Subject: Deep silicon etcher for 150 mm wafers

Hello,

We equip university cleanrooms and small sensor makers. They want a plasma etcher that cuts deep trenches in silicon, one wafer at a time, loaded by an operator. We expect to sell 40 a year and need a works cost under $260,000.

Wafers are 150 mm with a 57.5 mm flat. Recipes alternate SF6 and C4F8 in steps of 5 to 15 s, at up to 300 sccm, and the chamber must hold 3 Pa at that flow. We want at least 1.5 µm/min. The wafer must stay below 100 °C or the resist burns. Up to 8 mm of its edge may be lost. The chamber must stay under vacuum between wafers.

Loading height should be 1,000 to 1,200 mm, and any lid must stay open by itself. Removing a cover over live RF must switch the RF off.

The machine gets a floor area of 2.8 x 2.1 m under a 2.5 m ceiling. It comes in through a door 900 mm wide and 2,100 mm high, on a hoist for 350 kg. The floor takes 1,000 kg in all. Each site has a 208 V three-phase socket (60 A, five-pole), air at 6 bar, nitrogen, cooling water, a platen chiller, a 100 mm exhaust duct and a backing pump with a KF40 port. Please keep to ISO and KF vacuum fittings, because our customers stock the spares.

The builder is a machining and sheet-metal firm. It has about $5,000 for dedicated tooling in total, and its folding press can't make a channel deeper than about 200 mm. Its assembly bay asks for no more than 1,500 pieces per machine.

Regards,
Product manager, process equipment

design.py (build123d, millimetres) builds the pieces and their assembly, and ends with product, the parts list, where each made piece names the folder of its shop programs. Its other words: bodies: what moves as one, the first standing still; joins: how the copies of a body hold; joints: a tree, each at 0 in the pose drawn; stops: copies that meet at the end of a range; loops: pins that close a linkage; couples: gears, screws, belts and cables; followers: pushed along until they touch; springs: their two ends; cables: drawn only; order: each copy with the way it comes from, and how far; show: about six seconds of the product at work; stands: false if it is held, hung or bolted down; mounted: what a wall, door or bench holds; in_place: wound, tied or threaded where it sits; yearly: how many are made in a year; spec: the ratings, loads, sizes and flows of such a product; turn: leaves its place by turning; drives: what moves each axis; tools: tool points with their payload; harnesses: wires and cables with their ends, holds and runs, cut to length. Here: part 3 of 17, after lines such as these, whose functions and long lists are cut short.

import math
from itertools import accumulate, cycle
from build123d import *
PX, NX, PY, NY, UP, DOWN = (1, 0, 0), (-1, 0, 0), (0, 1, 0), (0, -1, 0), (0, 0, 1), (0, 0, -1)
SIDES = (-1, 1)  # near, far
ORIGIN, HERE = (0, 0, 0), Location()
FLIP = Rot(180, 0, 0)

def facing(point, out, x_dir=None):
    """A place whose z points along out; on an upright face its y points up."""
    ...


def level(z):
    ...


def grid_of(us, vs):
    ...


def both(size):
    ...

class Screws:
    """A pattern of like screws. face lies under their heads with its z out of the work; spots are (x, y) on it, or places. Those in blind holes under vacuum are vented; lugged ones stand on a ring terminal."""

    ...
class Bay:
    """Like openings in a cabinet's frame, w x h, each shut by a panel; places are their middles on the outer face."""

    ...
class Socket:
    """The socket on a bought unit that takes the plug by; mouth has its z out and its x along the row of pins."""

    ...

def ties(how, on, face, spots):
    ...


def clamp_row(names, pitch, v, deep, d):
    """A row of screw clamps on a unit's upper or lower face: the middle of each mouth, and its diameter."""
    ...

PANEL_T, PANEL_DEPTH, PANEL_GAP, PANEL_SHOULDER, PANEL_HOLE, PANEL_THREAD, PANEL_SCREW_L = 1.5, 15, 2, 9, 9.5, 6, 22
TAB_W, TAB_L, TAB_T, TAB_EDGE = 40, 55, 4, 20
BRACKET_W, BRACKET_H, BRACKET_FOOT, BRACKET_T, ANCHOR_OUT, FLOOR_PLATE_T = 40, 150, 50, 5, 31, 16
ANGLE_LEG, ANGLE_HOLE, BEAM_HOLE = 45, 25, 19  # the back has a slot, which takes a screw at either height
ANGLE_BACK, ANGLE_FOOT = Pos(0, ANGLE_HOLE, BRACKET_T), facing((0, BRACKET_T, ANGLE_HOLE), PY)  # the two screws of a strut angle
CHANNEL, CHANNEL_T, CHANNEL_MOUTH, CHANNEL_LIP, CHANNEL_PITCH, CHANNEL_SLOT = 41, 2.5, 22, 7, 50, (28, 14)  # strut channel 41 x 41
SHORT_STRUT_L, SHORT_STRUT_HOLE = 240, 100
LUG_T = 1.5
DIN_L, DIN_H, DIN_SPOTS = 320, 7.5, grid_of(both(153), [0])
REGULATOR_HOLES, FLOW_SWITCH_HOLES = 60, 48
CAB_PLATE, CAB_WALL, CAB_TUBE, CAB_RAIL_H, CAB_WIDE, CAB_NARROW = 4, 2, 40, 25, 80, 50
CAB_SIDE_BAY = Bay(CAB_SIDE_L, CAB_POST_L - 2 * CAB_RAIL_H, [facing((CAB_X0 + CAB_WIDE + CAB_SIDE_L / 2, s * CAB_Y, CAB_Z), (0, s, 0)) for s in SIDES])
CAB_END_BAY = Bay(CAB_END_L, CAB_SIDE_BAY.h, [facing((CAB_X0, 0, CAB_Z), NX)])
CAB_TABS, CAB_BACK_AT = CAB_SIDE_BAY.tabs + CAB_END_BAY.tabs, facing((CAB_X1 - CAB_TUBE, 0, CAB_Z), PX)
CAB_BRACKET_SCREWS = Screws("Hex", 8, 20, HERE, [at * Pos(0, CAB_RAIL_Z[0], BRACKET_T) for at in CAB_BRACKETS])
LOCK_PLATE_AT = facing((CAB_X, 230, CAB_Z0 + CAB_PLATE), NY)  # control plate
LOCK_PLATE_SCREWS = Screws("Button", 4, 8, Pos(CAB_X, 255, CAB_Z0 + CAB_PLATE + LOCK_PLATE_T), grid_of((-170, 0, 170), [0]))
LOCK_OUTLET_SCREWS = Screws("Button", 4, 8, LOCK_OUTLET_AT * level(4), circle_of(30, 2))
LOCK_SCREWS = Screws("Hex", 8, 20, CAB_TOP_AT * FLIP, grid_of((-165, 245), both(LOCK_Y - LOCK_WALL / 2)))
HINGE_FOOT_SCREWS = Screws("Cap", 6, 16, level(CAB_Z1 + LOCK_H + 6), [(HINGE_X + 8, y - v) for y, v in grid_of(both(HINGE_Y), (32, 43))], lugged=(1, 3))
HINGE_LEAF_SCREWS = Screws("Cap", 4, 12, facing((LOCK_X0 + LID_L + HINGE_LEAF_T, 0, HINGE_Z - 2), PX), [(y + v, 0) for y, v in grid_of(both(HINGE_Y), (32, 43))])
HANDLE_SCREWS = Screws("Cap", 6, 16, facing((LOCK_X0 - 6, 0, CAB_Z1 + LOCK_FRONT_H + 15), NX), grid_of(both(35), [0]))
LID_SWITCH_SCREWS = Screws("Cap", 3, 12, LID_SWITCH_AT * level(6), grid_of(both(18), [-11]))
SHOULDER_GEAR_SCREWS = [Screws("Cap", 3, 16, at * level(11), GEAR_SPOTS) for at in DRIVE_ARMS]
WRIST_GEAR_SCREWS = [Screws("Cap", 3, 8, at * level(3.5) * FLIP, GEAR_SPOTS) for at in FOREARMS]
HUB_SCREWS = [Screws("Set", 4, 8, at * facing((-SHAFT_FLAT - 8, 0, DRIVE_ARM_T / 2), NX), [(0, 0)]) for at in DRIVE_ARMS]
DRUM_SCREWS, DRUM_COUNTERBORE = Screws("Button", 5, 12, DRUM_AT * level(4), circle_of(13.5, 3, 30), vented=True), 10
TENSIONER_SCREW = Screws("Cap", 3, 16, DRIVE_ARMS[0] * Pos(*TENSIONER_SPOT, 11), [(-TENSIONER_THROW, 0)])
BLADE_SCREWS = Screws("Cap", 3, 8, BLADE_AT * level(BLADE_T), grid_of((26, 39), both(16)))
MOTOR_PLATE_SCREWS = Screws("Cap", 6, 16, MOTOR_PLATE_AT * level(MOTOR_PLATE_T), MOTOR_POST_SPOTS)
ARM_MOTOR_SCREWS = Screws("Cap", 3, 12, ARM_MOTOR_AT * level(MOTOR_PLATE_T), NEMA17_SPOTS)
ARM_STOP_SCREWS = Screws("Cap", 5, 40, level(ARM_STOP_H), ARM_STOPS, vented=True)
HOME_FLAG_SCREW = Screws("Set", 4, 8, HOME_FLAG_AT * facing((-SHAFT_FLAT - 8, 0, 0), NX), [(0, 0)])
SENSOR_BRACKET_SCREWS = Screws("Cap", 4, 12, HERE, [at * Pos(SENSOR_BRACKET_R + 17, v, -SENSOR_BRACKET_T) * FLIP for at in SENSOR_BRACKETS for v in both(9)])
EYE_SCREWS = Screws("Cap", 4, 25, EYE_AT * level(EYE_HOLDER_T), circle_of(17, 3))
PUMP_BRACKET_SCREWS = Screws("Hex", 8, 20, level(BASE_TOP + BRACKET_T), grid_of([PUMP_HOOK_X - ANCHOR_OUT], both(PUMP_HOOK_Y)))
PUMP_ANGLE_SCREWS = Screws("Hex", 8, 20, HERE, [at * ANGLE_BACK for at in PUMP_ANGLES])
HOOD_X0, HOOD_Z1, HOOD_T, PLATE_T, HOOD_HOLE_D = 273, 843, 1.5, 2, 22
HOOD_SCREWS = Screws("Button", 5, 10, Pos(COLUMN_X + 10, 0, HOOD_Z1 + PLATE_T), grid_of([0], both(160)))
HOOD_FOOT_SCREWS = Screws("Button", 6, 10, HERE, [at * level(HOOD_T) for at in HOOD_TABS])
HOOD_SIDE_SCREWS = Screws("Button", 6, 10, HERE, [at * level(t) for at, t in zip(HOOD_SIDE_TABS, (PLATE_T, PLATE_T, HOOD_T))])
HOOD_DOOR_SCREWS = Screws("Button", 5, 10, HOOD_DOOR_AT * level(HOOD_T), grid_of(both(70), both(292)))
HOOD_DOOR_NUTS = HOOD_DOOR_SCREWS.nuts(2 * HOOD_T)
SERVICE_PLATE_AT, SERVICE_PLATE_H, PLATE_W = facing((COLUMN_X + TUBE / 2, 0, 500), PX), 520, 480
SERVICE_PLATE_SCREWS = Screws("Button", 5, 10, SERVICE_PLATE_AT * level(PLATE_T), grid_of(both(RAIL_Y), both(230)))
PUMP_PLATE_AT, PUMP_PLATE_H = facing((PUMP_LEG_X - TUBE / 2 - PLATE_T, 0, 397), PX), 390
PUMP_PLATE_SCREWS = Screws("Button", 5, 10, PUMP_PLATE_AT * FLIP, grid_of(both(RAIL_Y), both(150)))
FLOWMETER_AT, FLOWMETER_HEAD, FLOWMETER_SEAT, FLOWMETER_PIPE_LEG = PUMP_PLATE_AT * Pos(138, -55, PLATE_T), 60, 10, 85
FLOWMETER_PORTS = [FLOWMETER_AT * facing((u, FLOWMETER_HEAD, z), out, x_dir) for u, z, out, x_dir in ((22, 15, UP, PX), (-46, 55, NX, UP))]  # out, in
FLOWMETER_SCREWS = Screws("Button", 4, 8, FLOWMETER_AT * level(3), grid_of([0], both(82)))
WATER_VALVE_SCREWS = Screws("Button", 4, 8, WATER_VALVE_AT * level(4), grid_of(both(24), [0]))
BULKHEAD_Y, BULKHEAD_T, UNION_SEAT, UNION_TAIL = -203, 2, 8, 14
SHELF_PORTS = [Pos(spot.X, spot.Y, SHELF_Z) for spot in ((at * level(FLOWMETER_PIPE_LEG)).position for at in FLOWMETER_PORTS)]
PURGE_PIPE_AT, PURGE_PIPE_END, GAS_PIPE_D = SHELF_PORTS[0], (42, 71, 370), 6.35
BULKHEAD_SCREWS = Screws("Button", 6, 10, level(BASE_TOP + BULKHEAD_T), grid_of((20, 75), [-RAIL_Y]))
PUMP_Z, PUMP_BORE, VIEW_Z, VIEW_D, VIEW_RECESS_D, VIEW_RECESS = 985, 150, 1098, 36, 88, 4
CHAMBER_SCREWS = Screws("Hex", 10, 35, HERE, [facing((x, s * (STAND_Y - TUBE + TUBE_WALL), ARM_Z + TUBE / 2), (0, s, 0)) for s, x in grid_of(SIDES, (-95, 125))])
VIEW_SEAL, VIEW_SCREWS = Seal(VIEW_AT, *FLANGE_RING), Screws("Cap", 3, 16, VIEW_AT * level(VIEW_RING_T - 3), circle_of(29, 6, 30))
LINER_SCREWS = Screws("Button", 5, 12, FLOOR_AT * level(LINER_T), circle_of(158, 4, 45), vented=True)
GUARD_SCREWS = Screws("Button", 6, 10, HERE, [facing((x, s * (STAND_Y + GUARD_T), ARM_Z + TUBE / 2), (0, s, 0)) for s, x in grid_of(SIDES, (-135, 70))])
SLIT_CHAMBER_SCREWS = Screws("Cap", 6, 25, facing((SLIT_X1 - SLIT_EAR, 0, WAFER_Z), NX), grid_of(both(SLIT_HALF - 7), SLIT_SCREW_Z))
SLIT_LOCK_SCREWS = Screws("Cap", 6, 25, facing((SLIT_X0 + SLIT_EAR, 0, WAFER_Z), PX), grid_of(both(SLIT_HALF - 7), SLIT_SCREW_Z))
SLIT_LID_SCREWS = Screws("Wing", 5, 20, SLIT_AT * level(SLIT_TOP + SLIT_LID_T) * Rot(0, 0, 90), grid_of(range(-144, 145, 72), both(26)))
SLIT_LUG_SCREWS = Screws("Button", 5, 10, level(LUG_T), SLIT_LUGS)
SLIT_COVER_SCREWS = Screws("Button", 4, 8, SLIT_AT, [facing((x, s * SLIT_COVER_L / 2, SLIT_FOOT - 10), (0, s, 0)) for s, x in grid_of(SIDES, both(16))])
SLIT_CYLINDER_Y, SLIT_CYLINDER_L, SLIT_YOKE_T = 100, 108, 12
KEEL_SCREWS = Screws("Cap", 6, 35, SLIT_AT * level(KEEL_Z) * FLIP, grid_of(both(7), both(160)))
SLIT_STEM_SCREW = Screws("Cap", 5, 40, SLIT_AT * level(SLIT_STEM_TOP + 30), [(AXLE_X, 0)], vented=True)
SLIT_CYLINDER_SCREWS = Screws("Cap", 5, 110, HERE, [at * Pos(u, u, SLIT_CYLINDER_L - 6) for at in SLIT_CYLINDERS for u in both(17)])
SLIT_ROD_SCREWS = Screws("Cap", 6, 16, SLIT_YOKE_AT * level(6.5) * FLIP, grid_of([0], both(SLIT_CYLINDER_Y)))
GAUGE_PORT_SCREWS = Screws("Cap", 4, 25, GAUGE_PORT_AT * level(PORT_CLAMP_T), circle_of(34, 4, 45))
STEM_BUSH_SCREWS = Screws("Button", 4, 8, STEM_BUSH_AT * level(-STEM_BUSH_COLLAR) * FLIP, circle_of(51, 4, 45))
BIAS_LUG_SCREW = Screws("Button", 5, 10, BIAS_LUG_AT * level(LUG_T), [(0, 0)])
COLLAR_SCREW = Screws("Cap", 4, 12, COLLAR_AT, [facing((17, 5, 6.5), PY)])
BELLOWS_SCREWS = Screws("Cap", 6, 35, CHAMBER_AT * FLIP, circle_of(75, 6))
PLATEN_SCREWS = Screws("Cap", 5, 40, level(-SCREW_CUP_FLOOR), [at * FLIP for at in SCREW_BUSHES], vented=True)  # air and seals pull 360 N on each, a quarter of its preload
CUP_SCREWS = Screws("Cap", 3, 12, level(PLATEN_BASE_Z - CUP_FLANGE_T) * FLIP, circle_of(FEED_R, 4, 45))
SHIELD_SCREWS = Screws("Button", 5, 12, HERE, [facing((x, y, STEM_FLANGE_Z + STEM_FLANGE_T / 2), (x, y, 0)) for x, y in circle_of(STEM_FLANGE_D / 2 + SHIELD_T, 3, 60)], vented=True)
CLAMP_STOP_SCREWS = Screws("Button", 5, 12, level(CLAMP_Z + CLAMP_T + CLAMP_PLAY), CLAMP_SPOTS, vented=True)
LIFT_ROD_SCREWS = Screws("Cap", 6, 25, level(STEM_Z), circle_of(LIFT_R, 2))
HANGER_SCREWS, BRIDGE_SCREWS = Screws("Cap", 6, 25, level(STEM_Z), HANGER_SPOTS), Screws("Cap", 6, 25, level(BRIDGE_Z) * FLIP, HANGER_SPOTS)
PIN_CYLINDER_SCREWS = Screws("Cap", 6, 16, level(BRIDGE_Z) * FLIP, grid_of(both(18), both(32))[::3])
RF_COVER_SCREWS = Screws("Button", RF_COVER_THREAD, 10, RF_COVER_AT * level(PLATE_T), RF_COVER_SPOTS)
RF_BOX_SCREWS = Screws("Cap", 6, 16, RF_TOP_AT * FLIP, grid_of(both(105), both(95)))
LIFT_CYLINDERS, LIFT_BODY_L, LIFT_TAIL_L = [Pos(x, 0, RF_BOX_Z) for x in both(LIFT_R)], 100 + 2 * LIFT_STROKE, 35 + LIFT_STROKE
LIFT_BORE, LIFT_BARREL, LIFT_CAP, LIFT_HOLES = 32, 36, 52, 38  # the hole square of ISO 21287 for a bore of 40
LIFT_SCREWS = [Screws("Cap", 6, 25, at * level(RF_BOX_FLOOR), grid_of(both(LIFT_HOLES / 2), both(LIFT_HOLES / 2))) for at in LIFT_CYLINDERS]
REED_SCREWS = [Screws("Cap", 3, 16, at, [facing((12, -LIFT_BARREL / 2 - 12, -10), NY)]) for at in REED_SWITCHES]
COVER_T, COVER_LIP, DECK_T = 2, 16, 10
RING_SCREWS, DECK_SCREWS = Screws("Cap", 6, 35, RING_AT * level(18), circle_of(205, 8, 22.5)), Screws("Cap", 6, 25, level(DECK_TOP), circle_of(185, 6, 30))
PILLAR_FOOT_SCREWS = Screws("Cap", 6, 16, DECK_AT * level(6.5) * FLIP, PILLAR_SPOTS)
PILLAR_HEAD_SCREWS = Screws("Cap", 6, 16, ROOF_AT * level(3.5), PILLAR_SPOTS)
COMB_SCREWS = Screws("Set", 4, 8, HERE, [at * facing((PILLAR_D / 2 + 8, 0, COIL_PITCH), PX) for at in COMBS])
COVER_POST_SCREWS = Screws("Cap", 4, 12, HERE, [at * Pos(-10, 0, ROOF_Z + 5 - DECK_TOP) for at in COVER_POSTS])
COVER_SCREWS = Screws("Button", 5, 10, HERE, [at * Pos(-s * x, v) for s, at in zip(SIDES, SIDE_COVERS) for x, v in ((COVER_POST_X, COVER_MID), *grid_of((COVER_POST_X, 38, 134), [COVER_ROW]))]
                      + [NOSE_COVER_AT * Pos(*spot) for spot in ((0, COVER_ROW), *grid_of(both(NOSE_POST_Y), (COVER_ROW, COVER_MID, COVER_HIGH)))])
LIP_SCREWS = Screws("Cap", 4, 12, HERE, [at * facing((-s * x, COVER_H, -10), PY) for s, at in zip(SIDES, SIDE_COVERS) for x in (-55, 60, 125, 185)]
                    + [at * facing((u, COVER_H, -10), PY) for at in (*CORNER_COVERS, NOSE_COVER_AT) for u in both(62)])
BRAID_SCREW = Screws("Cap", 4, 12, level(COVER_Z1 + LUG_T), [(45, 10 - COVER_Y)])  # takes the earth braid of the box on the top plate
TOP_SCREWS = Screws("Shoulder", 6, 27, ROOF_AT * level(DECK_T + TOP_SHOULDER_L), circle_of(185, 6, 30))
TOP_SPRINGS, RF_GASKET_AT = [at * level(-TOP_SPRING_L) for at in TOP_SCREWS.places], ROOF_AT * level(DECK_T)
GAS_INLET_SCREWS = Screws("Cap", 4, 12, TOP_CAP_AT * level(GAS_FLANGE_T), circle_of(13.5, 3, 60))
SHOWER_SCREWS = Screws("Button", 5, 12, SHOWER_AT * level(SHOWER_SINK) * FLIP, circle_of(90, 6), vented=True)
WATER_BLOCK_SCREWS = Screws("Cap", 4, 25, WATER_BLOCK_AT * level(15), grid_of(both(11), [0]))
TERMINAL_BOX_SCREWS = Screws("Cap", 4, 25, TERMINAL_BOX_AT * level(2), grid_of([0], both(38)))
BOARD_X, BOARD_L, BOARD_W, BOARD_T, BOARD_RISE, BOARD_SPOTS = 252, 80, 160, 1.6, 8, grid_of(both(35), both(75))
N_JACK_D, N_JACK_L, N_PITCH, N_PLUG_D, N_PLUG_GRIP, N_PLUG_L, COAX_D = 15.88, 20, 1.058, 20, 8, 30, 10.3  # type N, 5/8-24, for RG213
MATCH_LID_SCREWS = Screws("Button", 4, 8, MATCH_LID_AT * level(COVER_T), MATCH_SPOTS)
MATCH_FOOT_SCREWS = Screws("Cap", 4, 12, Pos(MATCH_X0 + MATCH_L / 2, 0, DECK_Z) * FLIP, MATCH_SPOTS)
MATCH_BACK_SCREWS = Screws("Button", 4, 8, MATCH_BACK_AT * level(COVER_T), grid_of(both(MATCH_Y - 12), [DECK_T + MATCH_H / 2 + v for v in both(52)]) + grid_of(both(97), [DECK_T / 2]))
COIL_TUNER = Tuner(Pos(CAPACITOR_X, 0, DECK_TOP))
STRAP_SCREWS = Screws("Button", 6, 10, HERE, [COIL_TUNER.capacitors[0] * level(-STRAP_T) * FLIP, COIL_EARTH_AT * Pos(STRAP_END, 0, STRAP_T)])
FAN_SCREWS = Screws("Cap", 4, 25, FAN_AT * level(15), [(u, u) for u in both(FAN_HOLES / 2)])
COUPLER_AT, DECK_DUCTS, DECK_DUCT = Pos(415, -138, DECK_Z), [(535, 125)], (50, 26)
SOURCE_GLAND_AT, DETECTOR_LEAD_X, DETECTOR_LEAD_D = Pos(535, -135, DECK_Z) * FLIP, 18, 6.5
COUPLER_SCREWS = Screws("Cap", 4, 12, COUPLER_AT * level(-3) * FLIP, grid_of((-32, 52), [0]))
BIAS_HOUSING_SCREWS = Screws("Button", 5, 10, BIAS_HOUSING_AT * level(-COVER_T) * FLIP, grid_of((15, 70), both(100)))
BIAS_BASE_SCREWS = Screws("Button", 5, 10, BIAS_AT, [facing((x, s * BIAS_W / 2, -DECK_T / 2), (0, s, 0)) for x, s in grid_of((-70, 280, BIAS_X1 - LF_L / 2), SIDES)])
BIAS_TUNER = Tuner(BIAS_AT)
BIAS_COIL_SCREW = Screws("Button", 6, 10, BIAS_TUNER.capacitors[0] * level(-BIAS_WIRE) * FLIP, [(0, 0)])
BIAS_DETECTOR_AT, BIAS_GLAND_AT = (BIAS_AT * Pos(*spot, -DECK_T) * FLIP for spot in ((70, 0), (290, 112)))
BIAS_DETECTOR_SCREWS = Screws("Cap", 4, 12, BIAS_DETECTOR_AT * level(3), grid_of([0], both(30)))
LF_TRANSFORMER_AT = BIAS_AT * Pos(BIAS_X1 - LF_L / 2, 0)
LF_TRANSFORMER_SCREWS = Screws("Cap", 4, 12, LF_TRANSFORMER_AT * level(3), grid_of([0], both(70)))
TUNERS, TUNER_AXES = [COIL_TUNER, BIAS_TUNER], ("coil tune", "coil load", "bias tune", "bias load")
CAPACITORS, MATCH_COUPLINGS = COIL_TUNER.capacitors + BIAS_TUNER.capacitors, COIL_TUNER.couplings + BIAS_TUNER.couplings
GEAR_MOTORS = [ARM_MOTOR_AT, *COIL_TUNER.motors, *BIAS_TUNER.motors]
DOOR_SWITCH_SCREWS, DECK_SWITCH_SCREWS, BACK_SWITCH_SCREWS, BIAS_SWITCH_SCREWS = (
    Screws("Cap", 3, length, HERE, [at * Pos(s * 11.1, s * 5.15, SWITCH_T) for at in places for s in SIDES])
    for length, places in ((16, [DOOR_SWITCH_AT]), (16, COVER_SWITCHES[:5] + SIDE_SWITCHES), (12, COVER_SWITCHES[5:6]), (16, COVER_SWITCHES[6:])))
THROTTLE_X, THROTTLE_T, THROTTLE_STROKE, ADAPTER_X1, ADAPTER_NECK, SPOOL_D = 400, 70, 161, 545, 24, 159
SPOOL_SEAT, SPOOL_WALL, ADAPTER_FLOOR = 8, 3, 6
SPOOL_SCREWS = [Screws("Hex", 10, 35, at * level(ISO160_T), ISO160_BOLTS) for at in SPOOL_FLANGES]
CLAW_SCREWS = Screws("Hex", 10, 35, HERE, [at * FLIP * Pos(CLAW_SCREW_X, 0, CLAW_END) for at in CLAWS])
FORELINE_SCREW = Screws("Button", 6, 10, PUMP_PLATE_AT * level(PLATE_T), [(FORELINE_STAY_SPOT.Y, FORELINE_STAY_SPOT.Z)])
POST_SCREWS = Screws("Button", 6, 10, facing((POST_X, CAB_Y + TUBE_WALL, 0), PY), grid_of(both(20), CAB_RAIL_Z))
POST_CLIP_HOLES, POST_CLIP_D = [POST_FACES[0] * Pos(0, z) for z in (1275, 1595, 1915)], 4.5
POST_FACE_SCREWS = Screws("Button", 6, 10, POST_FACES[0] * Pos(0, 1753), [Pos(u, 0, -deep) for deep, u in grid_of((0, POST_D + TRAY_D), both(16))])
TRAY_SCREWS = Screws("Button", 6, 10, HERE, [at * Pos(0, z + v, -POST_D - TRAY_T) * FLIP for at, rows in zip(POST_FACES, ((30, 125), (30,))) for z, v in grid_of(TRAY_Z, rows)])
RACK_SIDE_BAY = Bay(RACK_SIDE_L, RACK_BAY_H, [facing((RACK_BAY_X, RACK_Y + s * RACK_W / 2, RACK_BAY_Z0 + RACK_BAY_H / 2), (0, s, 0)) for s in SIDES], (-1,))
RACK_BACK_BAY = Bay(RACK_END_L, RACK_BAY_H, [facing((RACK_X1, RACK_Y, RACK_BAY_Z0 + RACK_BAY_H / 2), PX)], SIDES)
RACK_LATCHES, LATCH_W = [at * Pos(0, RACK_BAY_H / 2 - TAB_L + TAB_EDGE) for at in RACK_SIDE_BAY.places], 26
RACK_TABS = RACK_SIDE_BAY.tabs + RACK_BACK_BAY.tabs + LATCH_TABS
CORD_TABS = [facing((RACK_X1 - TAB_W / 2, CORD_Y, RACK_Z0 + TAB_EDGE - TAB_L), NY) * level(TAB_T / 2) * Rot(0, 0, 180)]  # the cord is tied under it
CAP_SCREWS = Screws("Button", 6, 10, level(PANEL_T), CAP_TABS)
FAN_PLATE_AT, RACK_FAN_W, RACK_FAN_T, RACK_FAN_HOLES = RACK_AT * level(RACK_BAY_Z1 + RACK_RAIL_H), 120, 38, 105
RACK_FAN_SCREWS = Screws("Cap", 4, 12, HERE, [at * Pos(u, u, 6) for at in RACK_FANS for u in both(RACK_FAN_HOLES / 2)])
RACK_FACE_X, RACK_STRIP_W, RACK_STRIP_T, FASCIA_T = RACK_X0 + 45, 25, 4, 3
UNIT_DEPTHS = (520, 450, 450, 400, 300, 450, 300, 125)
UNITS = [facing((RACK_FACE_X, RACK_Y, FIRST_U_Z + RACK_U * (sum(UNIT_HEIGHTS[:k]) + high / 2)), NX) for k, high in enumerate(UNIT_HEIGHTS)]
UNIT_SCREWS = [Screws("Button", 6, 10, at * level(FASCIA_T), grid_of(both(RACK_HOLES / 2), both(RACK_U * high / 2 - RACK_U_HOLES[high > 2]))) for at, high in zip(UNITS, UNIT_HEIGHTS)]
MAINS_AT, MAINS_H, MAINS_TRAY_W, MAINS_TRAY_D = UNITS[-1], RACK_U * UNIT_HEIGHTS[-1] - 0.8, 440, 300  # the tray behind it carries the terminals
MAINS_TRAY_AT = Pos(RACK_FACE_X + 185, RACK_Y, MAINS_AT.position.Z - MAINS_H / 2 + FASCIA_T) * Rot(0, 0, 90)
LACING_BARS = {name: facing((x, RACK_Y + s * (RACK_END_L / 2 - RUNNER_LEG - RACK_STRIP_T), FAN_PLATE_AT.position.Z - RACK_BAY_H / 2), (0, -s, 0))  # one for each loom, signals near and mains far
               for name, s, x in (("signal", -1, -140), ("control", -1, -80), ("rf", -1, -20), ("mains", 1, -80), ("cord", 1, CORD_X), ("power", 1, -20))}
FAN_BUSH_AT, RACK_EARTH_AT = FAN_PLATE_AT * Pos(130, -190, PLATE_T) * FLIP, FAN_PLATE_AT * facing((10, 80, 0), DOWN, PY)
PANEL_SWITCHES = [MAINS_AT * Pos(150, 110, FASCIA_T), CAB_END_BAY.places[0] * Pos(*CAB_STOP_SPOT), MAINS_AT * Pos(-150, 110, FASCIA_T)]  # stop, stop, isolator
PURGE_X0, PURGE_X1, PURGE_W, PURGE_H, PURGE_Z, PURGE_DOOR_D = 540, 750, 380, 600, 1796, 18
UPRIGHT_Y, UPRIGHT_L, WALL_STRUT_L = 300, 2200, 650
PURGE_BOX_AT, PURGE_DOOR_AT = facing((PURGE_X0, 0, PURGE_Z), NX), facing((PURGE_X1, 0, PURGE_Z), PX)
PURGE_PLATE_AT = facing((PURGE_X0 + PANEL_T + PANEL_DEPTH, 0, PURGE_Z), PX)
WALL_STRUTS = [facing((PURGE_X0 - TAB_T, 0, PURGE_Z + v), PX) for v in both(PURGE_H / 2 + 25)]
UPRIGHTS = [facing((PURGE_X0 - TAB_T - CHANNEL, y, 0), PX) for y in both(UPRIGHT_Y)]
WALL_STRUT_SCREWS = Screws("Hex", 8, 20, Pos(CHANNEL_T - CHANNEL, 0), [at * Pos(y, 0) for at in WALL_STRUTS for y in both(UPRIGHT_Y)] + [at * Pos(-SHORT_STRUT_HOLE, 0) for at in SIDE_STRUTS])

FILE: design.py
CORNER_ANGLES = [WALL_STRUTS[1] * Pos(s * (UPRIGHT_Y - CHANNEL / 2), 0, -CHANNEL) * FLIP * Rot(0, 0, 90 * s) for s in SIDES]  # bolted through both struts, so the panel cannot slip down
CORNER_SCREWS = Screws("Hex", 8, 20, HERE, [at * hole for hole in (ANGLE_BACK, ANGLE_FOOT) for at in CORNER_ANGLES])
UPRIGHT_SCREWS = Screws("Hex", 8, 20, HERE, [at * Pos(0, 115, BRACKET_T) for at in UPRIGHTS])
WALL_TIES = [UPRIGHTS[s > 0] * Pos(0, z) * Rot(0, 0, 90 * s) for s, z in ((-1, 1250), *grid_of(SIDES, [UPRIGHT_L - 30]))]  # brackets to the posts of the room's partition
WALL_TIE_SCREWS = Screws("Hex", 8, 20, HERE, [at * level(BRACKET_T) for at in WALL_TIES])
PURGE_ANGLES = [facing((PURGE_X0 - TAB_T, y, PURGE_Z + s * PURGE_H / 2), PX) * Rot(0, 0, 90 - 90 * s) for s, y in grid_of(SIDES, both(90))]
PURGE_SCREWS, PURGE_ANGLE_SCREWS = (Screws("Hex", 8, 20, HERE, [at * hole for at in PURGE_ANGLES]) for hole in (ANGLE_BACK, ANGLE_FOOT))
DOOR_OPEN, DOOR_PIN_INSET = 120, 8  # the hinges lie inside the door's rim
DOOR_PIN = (PURGE_X1 - DOOR_PIN_INSET, DOOR_PIN_INSET - PURGE_W / 2)
DOOR_HINGES = [facing((*DOOR_PIN, PURGE_Z + v), DOWN) for v in both(220)]
CAM_LOCKS = [PURGE_DOOR_AT * Pos(150, v) for v in both(175)]
LAMP_WINDOW, LAMP_RECESS = (320, 118), 14
LAMP_SPOTS = grid_of([-133 + 33.25 * k for k in range(9)], (35, 9)) + grid_of([-116 + 33 * k for k in range(4)], (-15, -40)) + grid_of([17 + 33 * k for k in range(4)], [-15])
LAMPS = [PURGE_DOOR_AT * Pos(u, v, -PANEL_T - LAMP_RECESS - 1) for u, v in LAMP_SPOTS]
PURGE_GLANDS = [facing((PURGE_X0 + 110, y, PURGE_Z - PURGE_H / 2), DOWN)  # feeder, heating tape, water valve, air, purge valve, gas cabinet's feeder, bus in, bus out
                for y in (-135, -65, 0, 60, 130, 160, -100, 95)]
NITROGEN_GLANDS = [facing((PURGE_X0 + 40, y, PURGE_Z - PURGE_H / 2), DOWN) for y in (-165, -125)]  # in, out
TONGUE_SCREWS = [Screws("Button", 4, 8, at * level(-27) * FLIP, [(0, 0)]) for at in CAM_LOCKS]
LAMP_PLATE_AT = PURGE_DOOR_AT * level(-PANEL_T - LAMP_RECESS) * Rot(0, 180, 0)
LAMP_BOARD, LAMP_STANDOFF_L, LAMP_STANDOFF_D, LAMP_LEAD, LAMP_BOARD_SPOTS = (304, 108), 4, 4.2, 1.27, grid_of((-146, 0, 146), both(48))
LAMP_STANDOFFS = [LAMP_PLATE_AT * Pos(*spot, -PANEL_T) for spot in LAMP_BOARD_SPOTS]
LAMP_BOARD_AT, LAMP_PLUG_SPOT = LAMP_PLATE_AT * level(LAMP_STANDOFF_L - PANEL_T), (-45, -41)
LAMP_BOARD_SCREWS = Screws("Button", 3, 5, LAMP_BOARD_AT * level(BOARD_T), LAMP_BOARD_SPOTS)
KEEPER_AT = PURGE_DOOR_AT * Pos(PURGE_W / 2 - PANEL_T, 0, -PURGE_DOOR_D - 5)
EARTH_BAR_AT = WALL_STRUTS[0] * Pos(-250, 0)
EARTH_BAR_SCREW = Screws("Hex", 8, 20, EARTH_BAR_AT * level(6), [(0, 0)])
EARTH_SPOTS = grid_of([-14], range(-225, -50, 40))
EARTH_SCREWS, RACK_EARTH_SCREWS = (Screws("Button", 6, 10, at * level(6), EARTH_SPOTS, lugged=used) for at, used in ((EARTH_BAR_AT, (0, 1, 2, 4)), (RACK_EARTH_AT, (0, 2, 3, 4))))
RACK_EARTH_BAR_SCREW = Screws("Hex", 8, 20, RACK_EARTH_AT * level(6), [(0, 0)])
SOCKET_STRIP_AT = Pos(PURGE_X0 - TAB_T - CHANNEL / 2, -75, WALL_STRUTS[0].position.Z + CHANNEL / 2)
SOCKET_STRIP_SCREWS = Screws("Button", 4, 8, SOCKET_STRIP_AT * level(2), grid_of([0], both(165)))
SOCKET_FACE, SOCKETS = facing((-19, 0, 40), NX), range(-131, 86, 36)
TAPE_PLUG_AT, TAPE_PLUG_L = SOCKET_STRIP_AT * SOCKET_FACE * Pos(SOCKETS[3], 0, -1), 40

# ---- Gas cabinet
GAS_X0, GAS_X1, GAS_Y0, GAS_Y1, GAS_Z0, GAS_Z1, GAS_SPLIT_Z = 570, 1390, 600, 1000, 40, 1438, 1118
GAS_TUBE, GAS_PLATE_T = 30, 3
GAS_X, GAS_Y = (GAS_X0 + GAS_X1) / 2, (GAS_Y0 + GAS_Y1) / 2
GAS_LONG, GAS_SHORT, GAS_POST_L = GAS_X1 - GAS_X0 - 2 * GAS_TUBE, GAS_Y1 - GAS_Y0 - 2 * GAS_TUBE, GAS_Z1 - GAS_Z0 - 2 * GAS_PLATE_T
GAS_POST_X, GAS_POST_Y = (GAS_X0 + GAS_TUBE / 2, GAS_X1 - GAS_TUBE / 2), (GAS_Y0 + GAS_TUBE / 2, GAS_Y1 - GAS_TUBE / 2)
GAS_RAIL_Z = (GAS_Z0 + GAS_PLATE_T + GAS_TUBE / 2, GAS_SPLIT_Z - GAS_TUBE / 2, GAS_SPLIT_Z + GAS_TUBE / 2, GAS_Z1 - GAS_PLATE_T - GAS_TUBE / 2)
GAS_RAIL_HOLE, GAS_RAIL_HOLE_X, GAS_VENT_X, GAS_VENT_DROP = 8, 210, -160, 165
GAS_LONG_RAILS = [facing((GAS_X0 + GAS_TUBE, y, z), PX) * Rot(0, 0, turn) for y, heights in zip(GAS_POST_Y, (GAS_RAIL_Z, GAS_RAIL_Z[::3])) for z, turn in zip(heights, (90, 270, 0, 180))]
GAS_SHORT_RAILS = [facing((x, GAS_Y - s * GAS_SHORT / 2, z), (0, s, 0)) for z in GAS_RAIL_Z[::3] for s, x in zip(SIDES, GAS_POST_X)]
GAS_POSTS = [Pos(x, y, GAS_Z0 + GAS_PLATE_T) for x, y in grid_of(GAS_POST_X, GAS_POST_Y)]

GAS_LOW_BAY, GAS_HIGH_BAY = (Bay(GAS_LONG, z1 - z0 - GAS_TUBE, [facing((GAS_X, GAS_Y0, (z0 + z1) / 2), NY)], rows, columns)
                             for z0, z1, rows, columns in ((*GAS_RAIL_Z[:2], (1,), SIDES), (*GAS_RAIL_Z[2:], SIDES, (-1, 0, 1))))
GAS_TABS, GAS_Z, GAS_BACK_H = GAS_LOW_BAY.tabs + GAS_HIGH_BAY.tabs, (GAS_Z0 + GAS_Z1) / 2, GAS_POST_L - 2 * GAS_TUBE
GAS_ENDS = [facing((x, GAS_Y, GAS_Z), out) for x, out in ((GAS_X0, NX), (GAS_X1, PX))]
GAS_AT, GAS_FOOT_SPOTS = Pos(GAS_X, GAS_Y, 0), grid_of(both(345), both(152))
GAS_ANCHORS = [GAS_AT * Pos(150 * s, 152 * s) for s in SIDES]  # the narrow cabinet is bolted down at its front and back
GAS_TOP_AT = GAS_AT * level(GAS_Z1 - GAS_PLATE_T)
GAS_TOP_SCREWS = Screws("Button", 5, 10, Pos(0, GAS_Y, GAS_Z1), grid_of(GAS_POST_X, both(140)))
GAS_PANEL_AT = facing((GAS_X, GAS_Y1 - GAS_TUBE + 5, GAS_Z), NY)  # the stick plate is the back wall
GAS_PANEL_SPOTS = grid_of((-310, 0, 310), both(GAS_BACK_H / 2 - TAB_EDGE))
GAS_PANEL_TABS = [GAS_PANEL_AT * Pos(u, v) * Rot(0, 0, 180 * (v < 0)) for u, v in GAS_PANEL_SPOTS]
GAS_PANEL_SCREWS = Screws("Button", 6, 10, GAS_PANEL_AT * level(GAS_PLATE_T), GAS_PANEL_SPOTS)
STICK_X, MFC_V, MFC_L, GAS_VALVE_L = (-57, -19, 19, 57), 10, 124, 60  # SF6, C4F8, O2, Ar
STICK_HALF = MFC_L / 2 + GAS_VALVE_L
MFCS = [GAS_PANEL_AT * Pos(x, MFC_V, GAS_PLATE_T) for x in STICK_X]
GAS_VALVES = [at * Rot(0, 0, angle) * Pos(0, (MFC_L + GAS_VALVE_L) / 2) for angle in (180, 0) for at in MFCS]  # outlets, inlets
STICK_AXIS, GAS_PIPE_WALL, GAS_BORE, SOCKET_D, SOCKET_L, FILTER_L, GAS_BEND = 12.7, 0.9, 4.6, 6.4, 5, 70, 20
GAS_PIPE_BORE = GAS_PIPE_D - 2 * GAS_PIPE_WALL
FACE_SEAL_D, FACE_SEAL_PITCH, FACE_SEAL_NOSE, FACE_SEAL_REACH = 14.29, 1.411, 4.8, 12.7  # face seal 1/4, 9/16-18
MFC_FOOT, MFC_THREAD_L = [(9 * s, 34.5 * s) for s in SIDES], 7
MFC_SCREWS = Screws("Button", 4, 8, HERE, [at * Pos(*spot, -GAS_PLATE_T) * FLIP for at in MFCS for spot in MFC_FOOT])
STICK_Y, STICK_Z = MFCS[0].position.Y - STICK_AXIS, MFCS[0].position.Z
GAS_UNIONS = [Pos(GAS_X + x, STICK_Y, GAS_Z1) for x in (*STICK_X, -350, 270)]  # four inlets, the outlet, helium
GAS_UNION_H, GAS_UNION_HOLE, PURGE_UNIONS = 22, 15, [at * level(-GAS_PLATE_T) * FLIP for at in SHELF_PORTS]
FLOWMETER_PIPE_COURSE = [ORIGIN, *((0, v, FLOWMETER_PIPE_LEG) for v in (0, PURGE_UNIONS[0].position.Z - GAS_UNION_H - FLOWMETER_PORTS[0].position.Z))]
GAS_PIPE_TOP, INLET_Z = GAS_Z1 - UNION_TAIL + SOCKET_L, STICK_Z + STICK_HALF - SOCKET_L
INLET_PIPE_L = (GAS_PIPE_TOP - INLET_Z - FILTER_L) / 2 + SOCKET_L
INLET_PIPES = [Pos(GAS_X + x, STICK_Y, z) for z, x in grid_of((INLET_Z, GAS_PIPE_TOP - INLET_PIPE_L), STICK_X)]
GAS_FILTERS = [at * level(INLET_PIPE_L - SOCKET_L) for at in INLET_PIPES[:4]]
MANIFOLD_L, MANIFOLD_W, MANIFOLD_T, MANIFOLD_TOP, GAS_STUB_L = 146, 30, 25, 10, 70
GALLERY = {d: MANIFOLD_L / 2 + x + 3 for d, x in ((6, 0), (5, STICK_X[-1]))}  # its two bores and their depths
GAS_STUBS = [Pos(GAS_X + x, STICK_Y, STICK_Z - STICK_HALF + SOCKET_L - GAS_STUB_L) for x in STICK_X]
MANIFOLD_AT = facing((GAS_X, MFCS[0].position.Y, GAS_STUBS[0].position.Z + SOCKET_L - MANIFOLD_TOP), NY)
MANIFOLD_SCREWS = Screws("Cap", 4, 25, MANIFOLD_AT * level(MANIFOLD_T - 5), grid_of(both(38), [-12]))
OUTLET_PIPE_AT = Pos((MANIFOLD_AT * Pos(SOCKET_L - MANIFOLD_L / 2, 0, STICK_AXIS)).position)
DRAUGHT_SWITCH_AT = GAS_PANEL_AT * Pos(170, -380, GAS_PLATE_T)
DRAUGHT_SWITCH_SCREWS = Screws("Button", 4, 8, DRAUGHT_SWITCH_AT * level(3), grid_of(both(46), [0]))
GAS_GLANDS = [GAS_PANEL_AT * Pos(u, -590) * FLIP for u in (-120, -230, 60, -170)]  # feeder, air, helium, bus
EXHAUST_AT, EXHAUST_D, EXHAUST_WALL = Pos(GAS_X0 + 160, GAS_Y + 105, GAS_Z1), 100, 2  # behind the reservoir
SMOKED_AT, SMOKED_L, SMOKED_TOP, SMOKED_DROP, SMOKED_T = Pos(1000, GAS_Y0 - 6, GAS_Z1), 420, 305, 190, 5
RESERVOIR_AT, RESERVOIR_D, RESERVOIR_Z0, RESERVOIR_Z1, RESERVOIR_LUGS = Pos(712, 735, GAS_Z1), 168, 95, 705, (205, 535)
RESERVOIR_BEAM_X, RESERVOIR_LEG_L, RESERVOIR_POST_X, RESERVOIR_POST_L, RESERVOIR_STRUT_X = 73, CHANNEL + GAS_TUBE, 102, 570, (-62, 208)
RESERVOIR_BEAM_AT = RESERVOIR_AT * facing((RESERVOIR_BEAM_X + GAS_SHORT / 2, 0, CHANNEL + GAS_TUBE / 2), NX)  # the beam is one more of the cabinet's short rails
RESERVOIR_LEGS = [RESERVOIR_AT * Pos(RESERVOIR_BEAM_X + x, 0) for x in both((GAS_SHORT + GAS_TUBE) / 2)]
RESERVOIR_STRUTS = [RESERVOIR_AT * Pos(x, 55, CHANNEL) * Rot(0, 0, 90) for x in RESERVOIR_STRUT_X]
RESERVOIR_CLAMPS = [RESERVOIR_AT * facing((x, -GAS_TUBE / 2, CHANNEL), NY) for x in RESERVOIR_STRUT_X]
RESERVOIR_STOPS = [RESERVOIR_AT * facing((x, -GAS_TUBE / 2 - BRACKET_T, 0), PY) for x in (5, 65)]
RESERVOIR_POST_AT = RESERVOIR_AT * Pos(RESERVOIR_POST_X + GAS_TUBE / 2, 0, RESERVOIR_LEG_L)
RESERVOIR_GUSSETS = [RESERVOIR_POST_AT * facing((s * GAS_TUBE / 2, 0, 0), (0, -s, 0)) for s in SIDES]
BEAM_SCREWS, CLAMP_FOOT_SCREWS = (Screws("Hex", 8, 20, HERE, [at * hole for at in RESERVOIR_CLAMPS]) for hole in (Pos(0, BEAM_HOLE, BRACKET_T), ANGLE_FOOT))
RESERVOIR_SCREWS = Screws("Hex", 8, 20, level(CHANNEL_T - CHANNEL), [at * Pos(u, 0) for at in RESERVOIR_STRUTS for u in both(SHORT_STRUT_HOLE)])
RESERVOIR_STOP_SCREWS = Screws("Hex", 8, 20, HERE, [at * ANGLE_FOOT for at in RESERVOIR_STOPS])
LUG_SCREWS = Screws("Cap", 6, 16, RESERVOIR_AT * facing((RESERVOIR_POST_X + CAB_WALL, 0, 0), PX), grid_of([0], RESERVOIR_LUGS))
REGULATOR_OUT, REGULATOR_Z, REGULATOR_WING = 66, (285, 425), (375, 465)
REGULATOR_BRACKET_AT = RESERVOIR_AT * facing((RESERVOIR_POST_X + REGULATOR_OUT, 0, 0), PX)
REGULATOR_BRACKET_SCREWS = Screws("Button", 4, 8, RESERVOIR_AT * facing((RESERVOIR_POST_X + GAS_TUBE / 2, -GAS_TUBE / 2 - GAS_PLATE_T, sum(REGULATOR_WING) / 2), NY), grid_of([0], both(35)))
REGULATORS = [REGULATOR_BRACKET_AT * Pos(0, z) for z in REGULATOR_Z]
REGULATOR_SCREWS = Screws("Button", 4, 8, HERE, [at * Pos(0, v, 3) for at in REGULATORS for v in both(REGULATOR_HOLES / 2)])

# ---- Controls on top-hat rails: on the mains panel, in the hood, the lock cabinet and the purge panel, on the mains tray and in the gas cabinet
DIN_RAILS = [MAINS_AT * Pos(0, -50) * Rot(0, 180, 0), SERVICE_PLATE_AT * Pos(0, 150, PLATE_T), LOCK_PLATE_AT * Pos(0, 350), PURGE_PLATE_AT * Pos(0, 150),
             MAINS_TRAY_AT, GAS_PANEL_AT * Pos(-200, -265, GAS_PLATE_T)]
DIN_SCREWS = [Screws("Button", 4, 8, at * level(1), DIN_SPOTS) for at in DIN_RAILS]
BREAKERS = [DIN_RAILS[0] * Pos(u, 0) for u in (-115, -60)]
CONTACTOR_AT, SAFETY_RELAY_AT, SUPPLY_AT = (DIN_RAILS[0] * Pos(u, 0) for u in (-9, 26, 64))
TERMINAL_RAILS = (4, 1, 2, 3, 4, 4, 4, 1)  # X1 and X5 rack mains; X2 hood, X3 lock, X4 purge panel, X6 and X7 rack 24 V; X8 hood mains
TERMINAL_ROWS = [DIN_RAILS[rail] * Pos(u, 0) for rail, u in zip(TERMINAL_RAILS, (120, 26, 115, 115, 60, -60, -120, 78))]
IO_RAILS = (1, 2, 3, 5)
REMOTE_IOS = [DIN_RAILS[rail] * Pos(-70, 0) for rail in IO_RAILS]
HEATER_RELAY_AT, STEPPER_DRIVE_AT = DIN_RAILS[1] * Pos(125, 0), DIN_RAILS[2] * Pos(40, 0)
VALVE_ISLANDS = [SERVICE_PLATE_AT * Pos(-105, -40, PLATE_T), LOCK_PLATE_AT * Pos(0, 180), PURGE_PLATE_AT * Pos(30, -180), GAS_PANEL_AT * Pos(0, -380, GAS_PLATE_T) * Rot(0, 0, 180)]
ISLAND_SCREWS = [Screws("Button", 4, 8, at * level(4), grid_of(both(82), [0])) for at in VALVE_ISLANDS]
HELIUM_AT, WELD_TEE_ARM = SERVICE_PLATE_AT * Pos(120, -20, PLATE_T), 19
HELIUM_VALVE_AT, HELIUM_TEE_AT = HELIUM_AT * Rot(0, 0, 180) * Pos(0, (MFC_L + GAS_VALVE_L) / 2), HELIUM_AT * Pos(0, SOCKET_L - STICK_HALF - WELD_TEE_ARM, STICK_AXIS)
SPOOL_STUBS = [facing((x, 0, PUMP_Z), out) * level(SPOOL_D / 2 - SPOOL_WALL) for x, out in ((285, PY), (310, (0, 1, 1)))]  # helium dump, chamber vent

SPOOL_VALVES = [at * level(GAS_STUB_L - SOCKET_L + GAS_VALVE_L / 2) * Rot(-90, 0, 0) * level(-STICK_AXIS) for at in SPOOL_STUBS]
NITROGEN_REGULATOR_AT, NITROGEN_SWITCH_AT = PURGE_PLATE_AT * Pos(-110, -40), PURGE_PLATE_AT * Pos(-125, -190) * Rot(0, 0, 90)
NITROGEN_SCREWS = Screws("Button", 4, 8, HERE, [at * Pos(0, v, 3) for at, half in ((NITROGEN_REGULATOR_AT, REGULATOR_HOLES / 2), (NITROGEN_SWITCH_AT, FLOW_SWITCH_HOLES / 2)) for v in both(half)])
HELIUM_SCREWS = Screws("Button", 4, 8, HERE, [HELIUM_AT * Pos(*spot, -PLATE_T) * FLIP for spot in MFC_FOOT])
FLOW_SWITCH_AT = SERVICE_PLATE_AT * Pos(170, 45, PLATE_T) * Rot(0, 0, 90)
FLOW_SWITCH_SCREWS = Screws("Button", 4, 8, FLOW_SWITCH_AT * level(3), grid_of([0], both(FLOW_SWITCH_HOLES / 2)))
EARTH_LUGS = [FAN_PLATE_AT * Pos(-120, -20) * FLIP, SERVICE_PLATE_AT * Pos(180, 205, PLATE_T), LOCK_PLATE_AT * Pos(175, 405), PURGE_PLATE_AT * Pos(135, 45),  # rack, hood, lock, purge panel
              SERVICE_PLATE_AT * Pos(-185, -175, PLATE_T), PUMP_PLATE_AT * Pos(-175, -150, PLATE_T), Pos(GAS_X0 + 42, GAS_Y0 + 42, GAS_Z1)]  # bonds from the earth bar
EARTH_PLATES = ["Fan plate-1", "Service plate-1", "Lock control plate-1", "Purge plate-1", "Service plate-1", "Pump plate-1", "Gas top-1"]  # each is bare or masked under its terminal
EARTH_LUG_SCREWS = [Screws("Button", 5, 10, at * level(LUG_T), [(0, 0)]) for at in EARTH_LUGS]
EARTH_NUTS = [at * level(-(GAS_PLATE_T if on == "Gas top-1" else PLATE_T)) * FLIP for at, on in zip(EARTH_LUGS, EARTH_PLATES)]

# ---- Sockets and screw clamps of the bought units
FIELD_PLUG = "pluggable 3.81 16"
IO_SOCKETS = {"power": Socket("pluggable 5.08 4", (50, 50, 20), PY), "panel": Socket("pluggable 3.81 6", (10, 50, 20), PY), "lamps": Socket("Dupont 2x17", (-40, 0, 70), UP),
              **{name: Socket(FIELD_PLUG, (u, v, deep), (0, v, 0)) for name, ((v, deep), u) in zip("ABCDEF", grid_of(((25, 58), (-25, 58), (-50, 14)), both(34)))},
              **{name: Socket(by, (u, -50, 35), NY) for name, by, u in (("heat", "pluggable 3.81 8", 7), ("in", "RJ45", 38), ("out", "RJ45", 59))}}
DRIVE_SOCKETS = {"power": Socket("pluggable 5.08 2", (0, 55, 30), PY), "steps": Socket("pluggable 3.81 6", (0, 55, 13), PY),
                 "motor": Socket("pluggable 5.08 4", (0, 27.5, 64), PY), "encoder": Socket("pluggable 3.81 6", (0, 27.5, 79), PY)}
UNIT_SOCKETS = [{name: Socket(by, (u, v, -deep), DOWN) for name, (by, u, v) in back.items()} for deep, back in zip(UNIT_DEPTHS, (
    *({"mains": (inlet, -80, 0), "control": ("D-sub 15", 130, 0)} for inlet in ("C19", "C13", "C13")),
    {"mains": ("C13", -80, 0), "control": ("D-sub 9", 130, 0), "pump": ("M23 17", -10, 0)},
    {"mains": ("C13", -80, 0), "control": ("D-sub 9", 130, 0), "valve": ("D-sub 15", 50, 0)},
    {"mains": ("C13", -80, 0), "control": ("RJ45", 130, 0)},
    {"power": ("pluggable 5.08 4", 150, 90), "reset": ("pluggable 3.81 6", 100, 90), "computer": ("RJ45", 150, 20), "turbo": ("D-sub 9", 100, 20), "pressure": ("D-sub 9", 50, 20),
     **{name: ("D-sub 15", u, -60) for name, u in (("coil", 50), ("bias", 105), ("LF", 160))},
     "covers": ("pluggable 5.08 2", -80, 90), "hood": ("RJ45", -40, 90), "lock": ("RJ45", 0, 90)}))]
UNIT_SOCKETS[5] |= {name: Socket(by, (u, v, FASCIA_T), UP) for name, by, u, v in (
    ("monitor", "C13", 50, -55), ("printer", "C13", 100, -55), ("video", "HDMI", 60, 55), ("print", "USB-A", 100, 55), ("keys", "USB-A", 150, 55))}
GENERATOR_JACKS = [facing((u, 0, -deep - N_JACK_L), DOWN) for u, deep in zip((20, 50, 70), UNIT_DEPTHS)]
COUPLER_JACK, DETECTOR_JACK, TRANSFORMER_JACK = facing((15, -11 - N_JACK_L, -38), NY), facing((30 + N_JACK_L, 0, 22), PX), facing((0, 0, -DECK_T - N_JACK_L), DOWN)
N_PLUGS = [at * jack for at, jack in zip((*UNITS[:3], COUPLER_AT, BIAS_DETECTOR_AT, LF_TRANSFORMER_AT), (*GENERATOR_JACKS, COUPLER_JACK, DETECTOR_JACK, TRANSFORMER_JACK))]
MOTOR_SOCKET, ENCODER_SOCKET = Socket("JST XH 4", (0, -11, -80), DOWN), Socket("JST PH 4", (0, 9, -80), DOWN)
SWITCH_SOCKET, ISLAND_SOCKET, MFC_SOCKET = Socket("JST XH 4", (0, 8, 5), PY), Socket("D-sub 15", (-71.5, 0, 18), NX, PY), Socket("D-sub 9", (0, -15, 125), UP, PY)
THROTTLE_SOCKET, BACKING_SOCKET = Socket("M12 8", (0, -565, THROTTLE_T / 2), NY), Socket("M8 3", (0, 120, 50), PY)
FLOW_SOCKET, WATER_VALVE_SOCKET, DRAUGHT_SOCKET = Socket("M8 3", (0, 0, 45), UP), Socket("M12 4", (-17, 0, 55), NX), Socket("M8 3", (0, -40, 25), NY)
THERMOSTAT_SOCKET, LID_PROBE_SOCKET = Socket("M8 3", (-42, -30, 10), NY), Socket("M12 4", (-15, -30, 11), NY)
MONITOR_SOCKETS = {"mains": Socket("C13", (-25, -15, 42), PX), "video": Socket("HDMI", (-25, 20, 42), PX)}
PRINTER_SOCKETS = {"mains": Socket("C13", (-160, 190, 125), PY), "print": Socket("USB-B", (-160, 190, 172), PY)}
BREAKER_CLAMPS = {name: spot for names, v, deep in (("1 3 5", 42.5, 36), ("1b 3b 5b", 42.5, 20), ("2 4 6", -42.5, 36), ("2b 4b 6b", -42.5, 20))  # two chambers a pole
                  for name, spot in clamp_row(names, 18, v, deep, 9).items()}
CONTACTOR_CLAMPS = clamp_row("1 3 5", 14, 40, 46, 8) | clamp_row("2 4 6", 14, -40, 24, 8) | clamp_row("A1 A2 21 22", 8, -40, 48, 4)
SAFETY_CLAMPS = {name: spot for names, v, deep in (("S11 S21", 49.5, 56), ("A1 A2 13 23", -49.5, 16), ("33 S34 41 42", -49.5, 28), ("24 34 S12 S22", -49.5, 42), ("14 S33", -49.5, 56))
                 for name, spot in clamp_row(names, 5, v, deep, 3.5).items()}
SUPPLY_CLAMPS = clamp_row("L1 L2 PE", 10, -62.5, 20, 5) | clamp_row("P1 M1 P2 M2", 10, -62.5, 45, 5)
RELAY_CLAMPS = clamp_row("A1 A2 L1 T1", 10, 45, 22, 5)
TERMINAL_WAYS, TERMINAL_PITCH, TERMINAL_H, TERMINAL_DEEP = 8, 6, 70, 60
TERMINAL_CLAMPS = {name: spot for s, tiers in zip(SIDES, ("ETF", "etf")) for tier, deep in zip(tiers, (12, 22, 32))  # earth, through, fuse; capitals on the field side
                   for name, spot in clamp_row(" ".join(f"{k + 1}{tier}" for k in range(TERMINAL_WAYS)), TERMINAL_PITCH, s * TERMINAL_H / 2, deep, 4.5).items()}
ISOLATOR_CLAMPS = clamp_row("N 5 3 1", 15, 32, -60, 9) | clamp_row("n 6 4 2", 15, -32, -60, 9)
STOP_CLAMPS = clamp_row("11 21 12 22", 7, -18, -34, 4)
ISOLATOR_AT, STOP_BLOCKS = PANEL_SWITCHES[2] * level(-FASCIA_T), [at * level(-t) for at, t in zip(PANEL_SWITCHES, (FASCIA_T, PANEL_T))]
AIR_PORT_D, AIR_PORT_DEEP, VALVE_PITCH = 5, 3, 18
VALVE_PORTS = {f"{k + 1}{side}": facing((VALVE_PITCH * (k - 3.5), -35, deep), NY) for k in range(8) for side, deep in (("A", 22), ("B", 11))}  # those that aren't used are plugged
VALVE_PORTS |= {f"P{k}": facing((73, v, 18), PX) for k, v in enumerate((-22, 0, 22), 1)}
LIFT_PORTS = [facing((u, LIFT_CAP / 2, z), PY) for z, u in grid_of((13 - LIFT_BODY_L, -13), both(12))]  # two in each cap: one leads on to the other cylinder
SLIT_BANJOS, SLIT_BANJO = [Pos(12, 22.5, z) for z in (10, SLIT_CYLINDER_L - 10)], 10

# ---- Ducts and tie points
DUCT_L, DUCT_W, DUCT_WALL, DUCT_V, DUCT_PITCH, DUCT_SLOT, DUCT_PEGS = 300, 40, 1.5, 93, 20, 14, grid_of(both(110), [-8])
DUCT_LANES = [(lane, height) for height in (10, 26, 18) for lane in (-3, 7, 2, -8)]

DUCTS, DUCT_PLATES = [at * Pos(0, DUCT_V) for at in DIN_RAILS[1:5]], ["Service plate-1", "Lock control plate-1", "Purge plate-1", "Mains panel-1"]
PEG_D, PEG_L, MOUNT_L, MOUNT_W, MOUNT_H, TIE_SLOT, TIE_SLOT_V = POST_CLIP_D + 0.05, 4, 14, 16, 7, (8, 3.5), 5.5
HOOD_TIE_TABS = [facing((x, s * 168, HOOD_Z1 + TAB_EDGE - TAB_L), (0, s, 0)) * Rot(0, 0, 180) for s, x in grid_of(SIDES, (376, 420))]  # beside the two grommets of its top
PURGE_TABS = [facing((690, PANEL_T - PURGE_W / 2 + TAB_L - TAB_EDGE, 1880), PX) * Rot(0, 0, -90)]  # the fixed end of the door's loom
DOOR_TABS = [facing((PURGE_X1 - PANEL_T - TAB_EDGE, y, z), PY) * Rot(0, 0, 90) for y, z in ((-140, 1570), (-30, 1650), (-80, 1620))]  # its two ties on the door, and the door's earth
DOOR_EARTH_SCREW = Screws("Button", 6, 10, DOOR_TABS[2] * level(LUG_T), [(0, 0)])
GLANDS = [*PURGE_GLANDS, *NITROGEN_GLANDS, *GAS_GLANDS, BIAS_GLAND_AT, SOURCE_GLAND_AT]
SERVICE_FACE, SERVICE_BACK, GAS_FACE = SERVICE_PLATE_AT * level(PLATE_T), SERVICE_PLATE_AT * FLIP, GAS_PANEL_AT * level(GAS_PLATE_T)
TIES = {  # place on the face, angle, diameter of the bundle
    **ties("bar", "Rack strip-3", LACING_BARS["signal"], {"signal 1": (0, 50, 270, 15.5), "signal 2": (0, -130, 270, 15.5), "signal 3": (0, -270, 270, 14), "signal 4": (0, -410, 270, 13.5),
           "signal 5": (0, -560, 270, 7)}),
    **ties("bar", "Rack strip-4", LACING_BARS["control"], {"control 1": (0, 170, 270, 19.5), "control 2": (0, -70, 270, 19.5), "control 3": (0, -310, 270, 21), "control 4": (0, -520, 270, 21),
           "control 5": (0, -730, 270, 21)}),
    **ties("bar", "Rack strip-5", LACING_BARS["rf"], {"rf 1": (0, -590, 270, 10.5), "rf 2": (0, -740, 270, 10.5)}),
    **ties("bar", "Rack strip-6", LACING_BARS["mains"], {"mains 1": (0, 170, 270, 18.5), "mains 2": (0, -30, 270, 18.5), "mains 3": (0, -150, 270, 17), "mains 4": (0, -280, 270, 15),
           "mains 5": (0, -420, 270, 15), "mains 6": (0, -570, 270, 8.5)}),
    **ties("bar", "Rack strip-7", LACING_BARS["cord"], {"cord 1": (0, -680, 90, 28), "cord 2": (0, -330, 90, 28), "cord 3": (0, 20, 90, 28), "cord 4": (0, 370, 90, 28), "cord 5": (0, 510, 90, 28)}),
    **ties("bar", "Rack strip-8", LACING_BARS["power"], {"power 1": (0, 570, 270, 7.5), "power 2": (0, 170, 270, 16.5), "power 3": (0, -130, 270, 16.5), "power 4": (0, -450, 270, 21),
           "power 5": (0, -710, 270, 21)}),
    **ties("bar", CORD_TABS[0], CORD_TABS[0] * facing((0, TAB_EDGE, -TAB_T / 2), PY), {"cord tab": (0, 0, 180, 28)}),
    **ties("mount", "Mains panel-1", MAINS_TRAY_AT, {"tray 1": (132, -102, 270, 13), "tray 2": (104, -102, 270, 15), "tray 3": (78, -102, 270, 6.5), "tray 4": (46, -102, 270, 9),
           "tray 5": (0, -50, 270, 4.5), "tray 6": (22, -102, 270, 5), "tray 7": (-54, -102, 270, 8), "tray 8": (-81, -102, 270, 6.5), "tray 9": (-108, -102, 270, 10), "tray 10": (-133, -102, 270, 9)}),
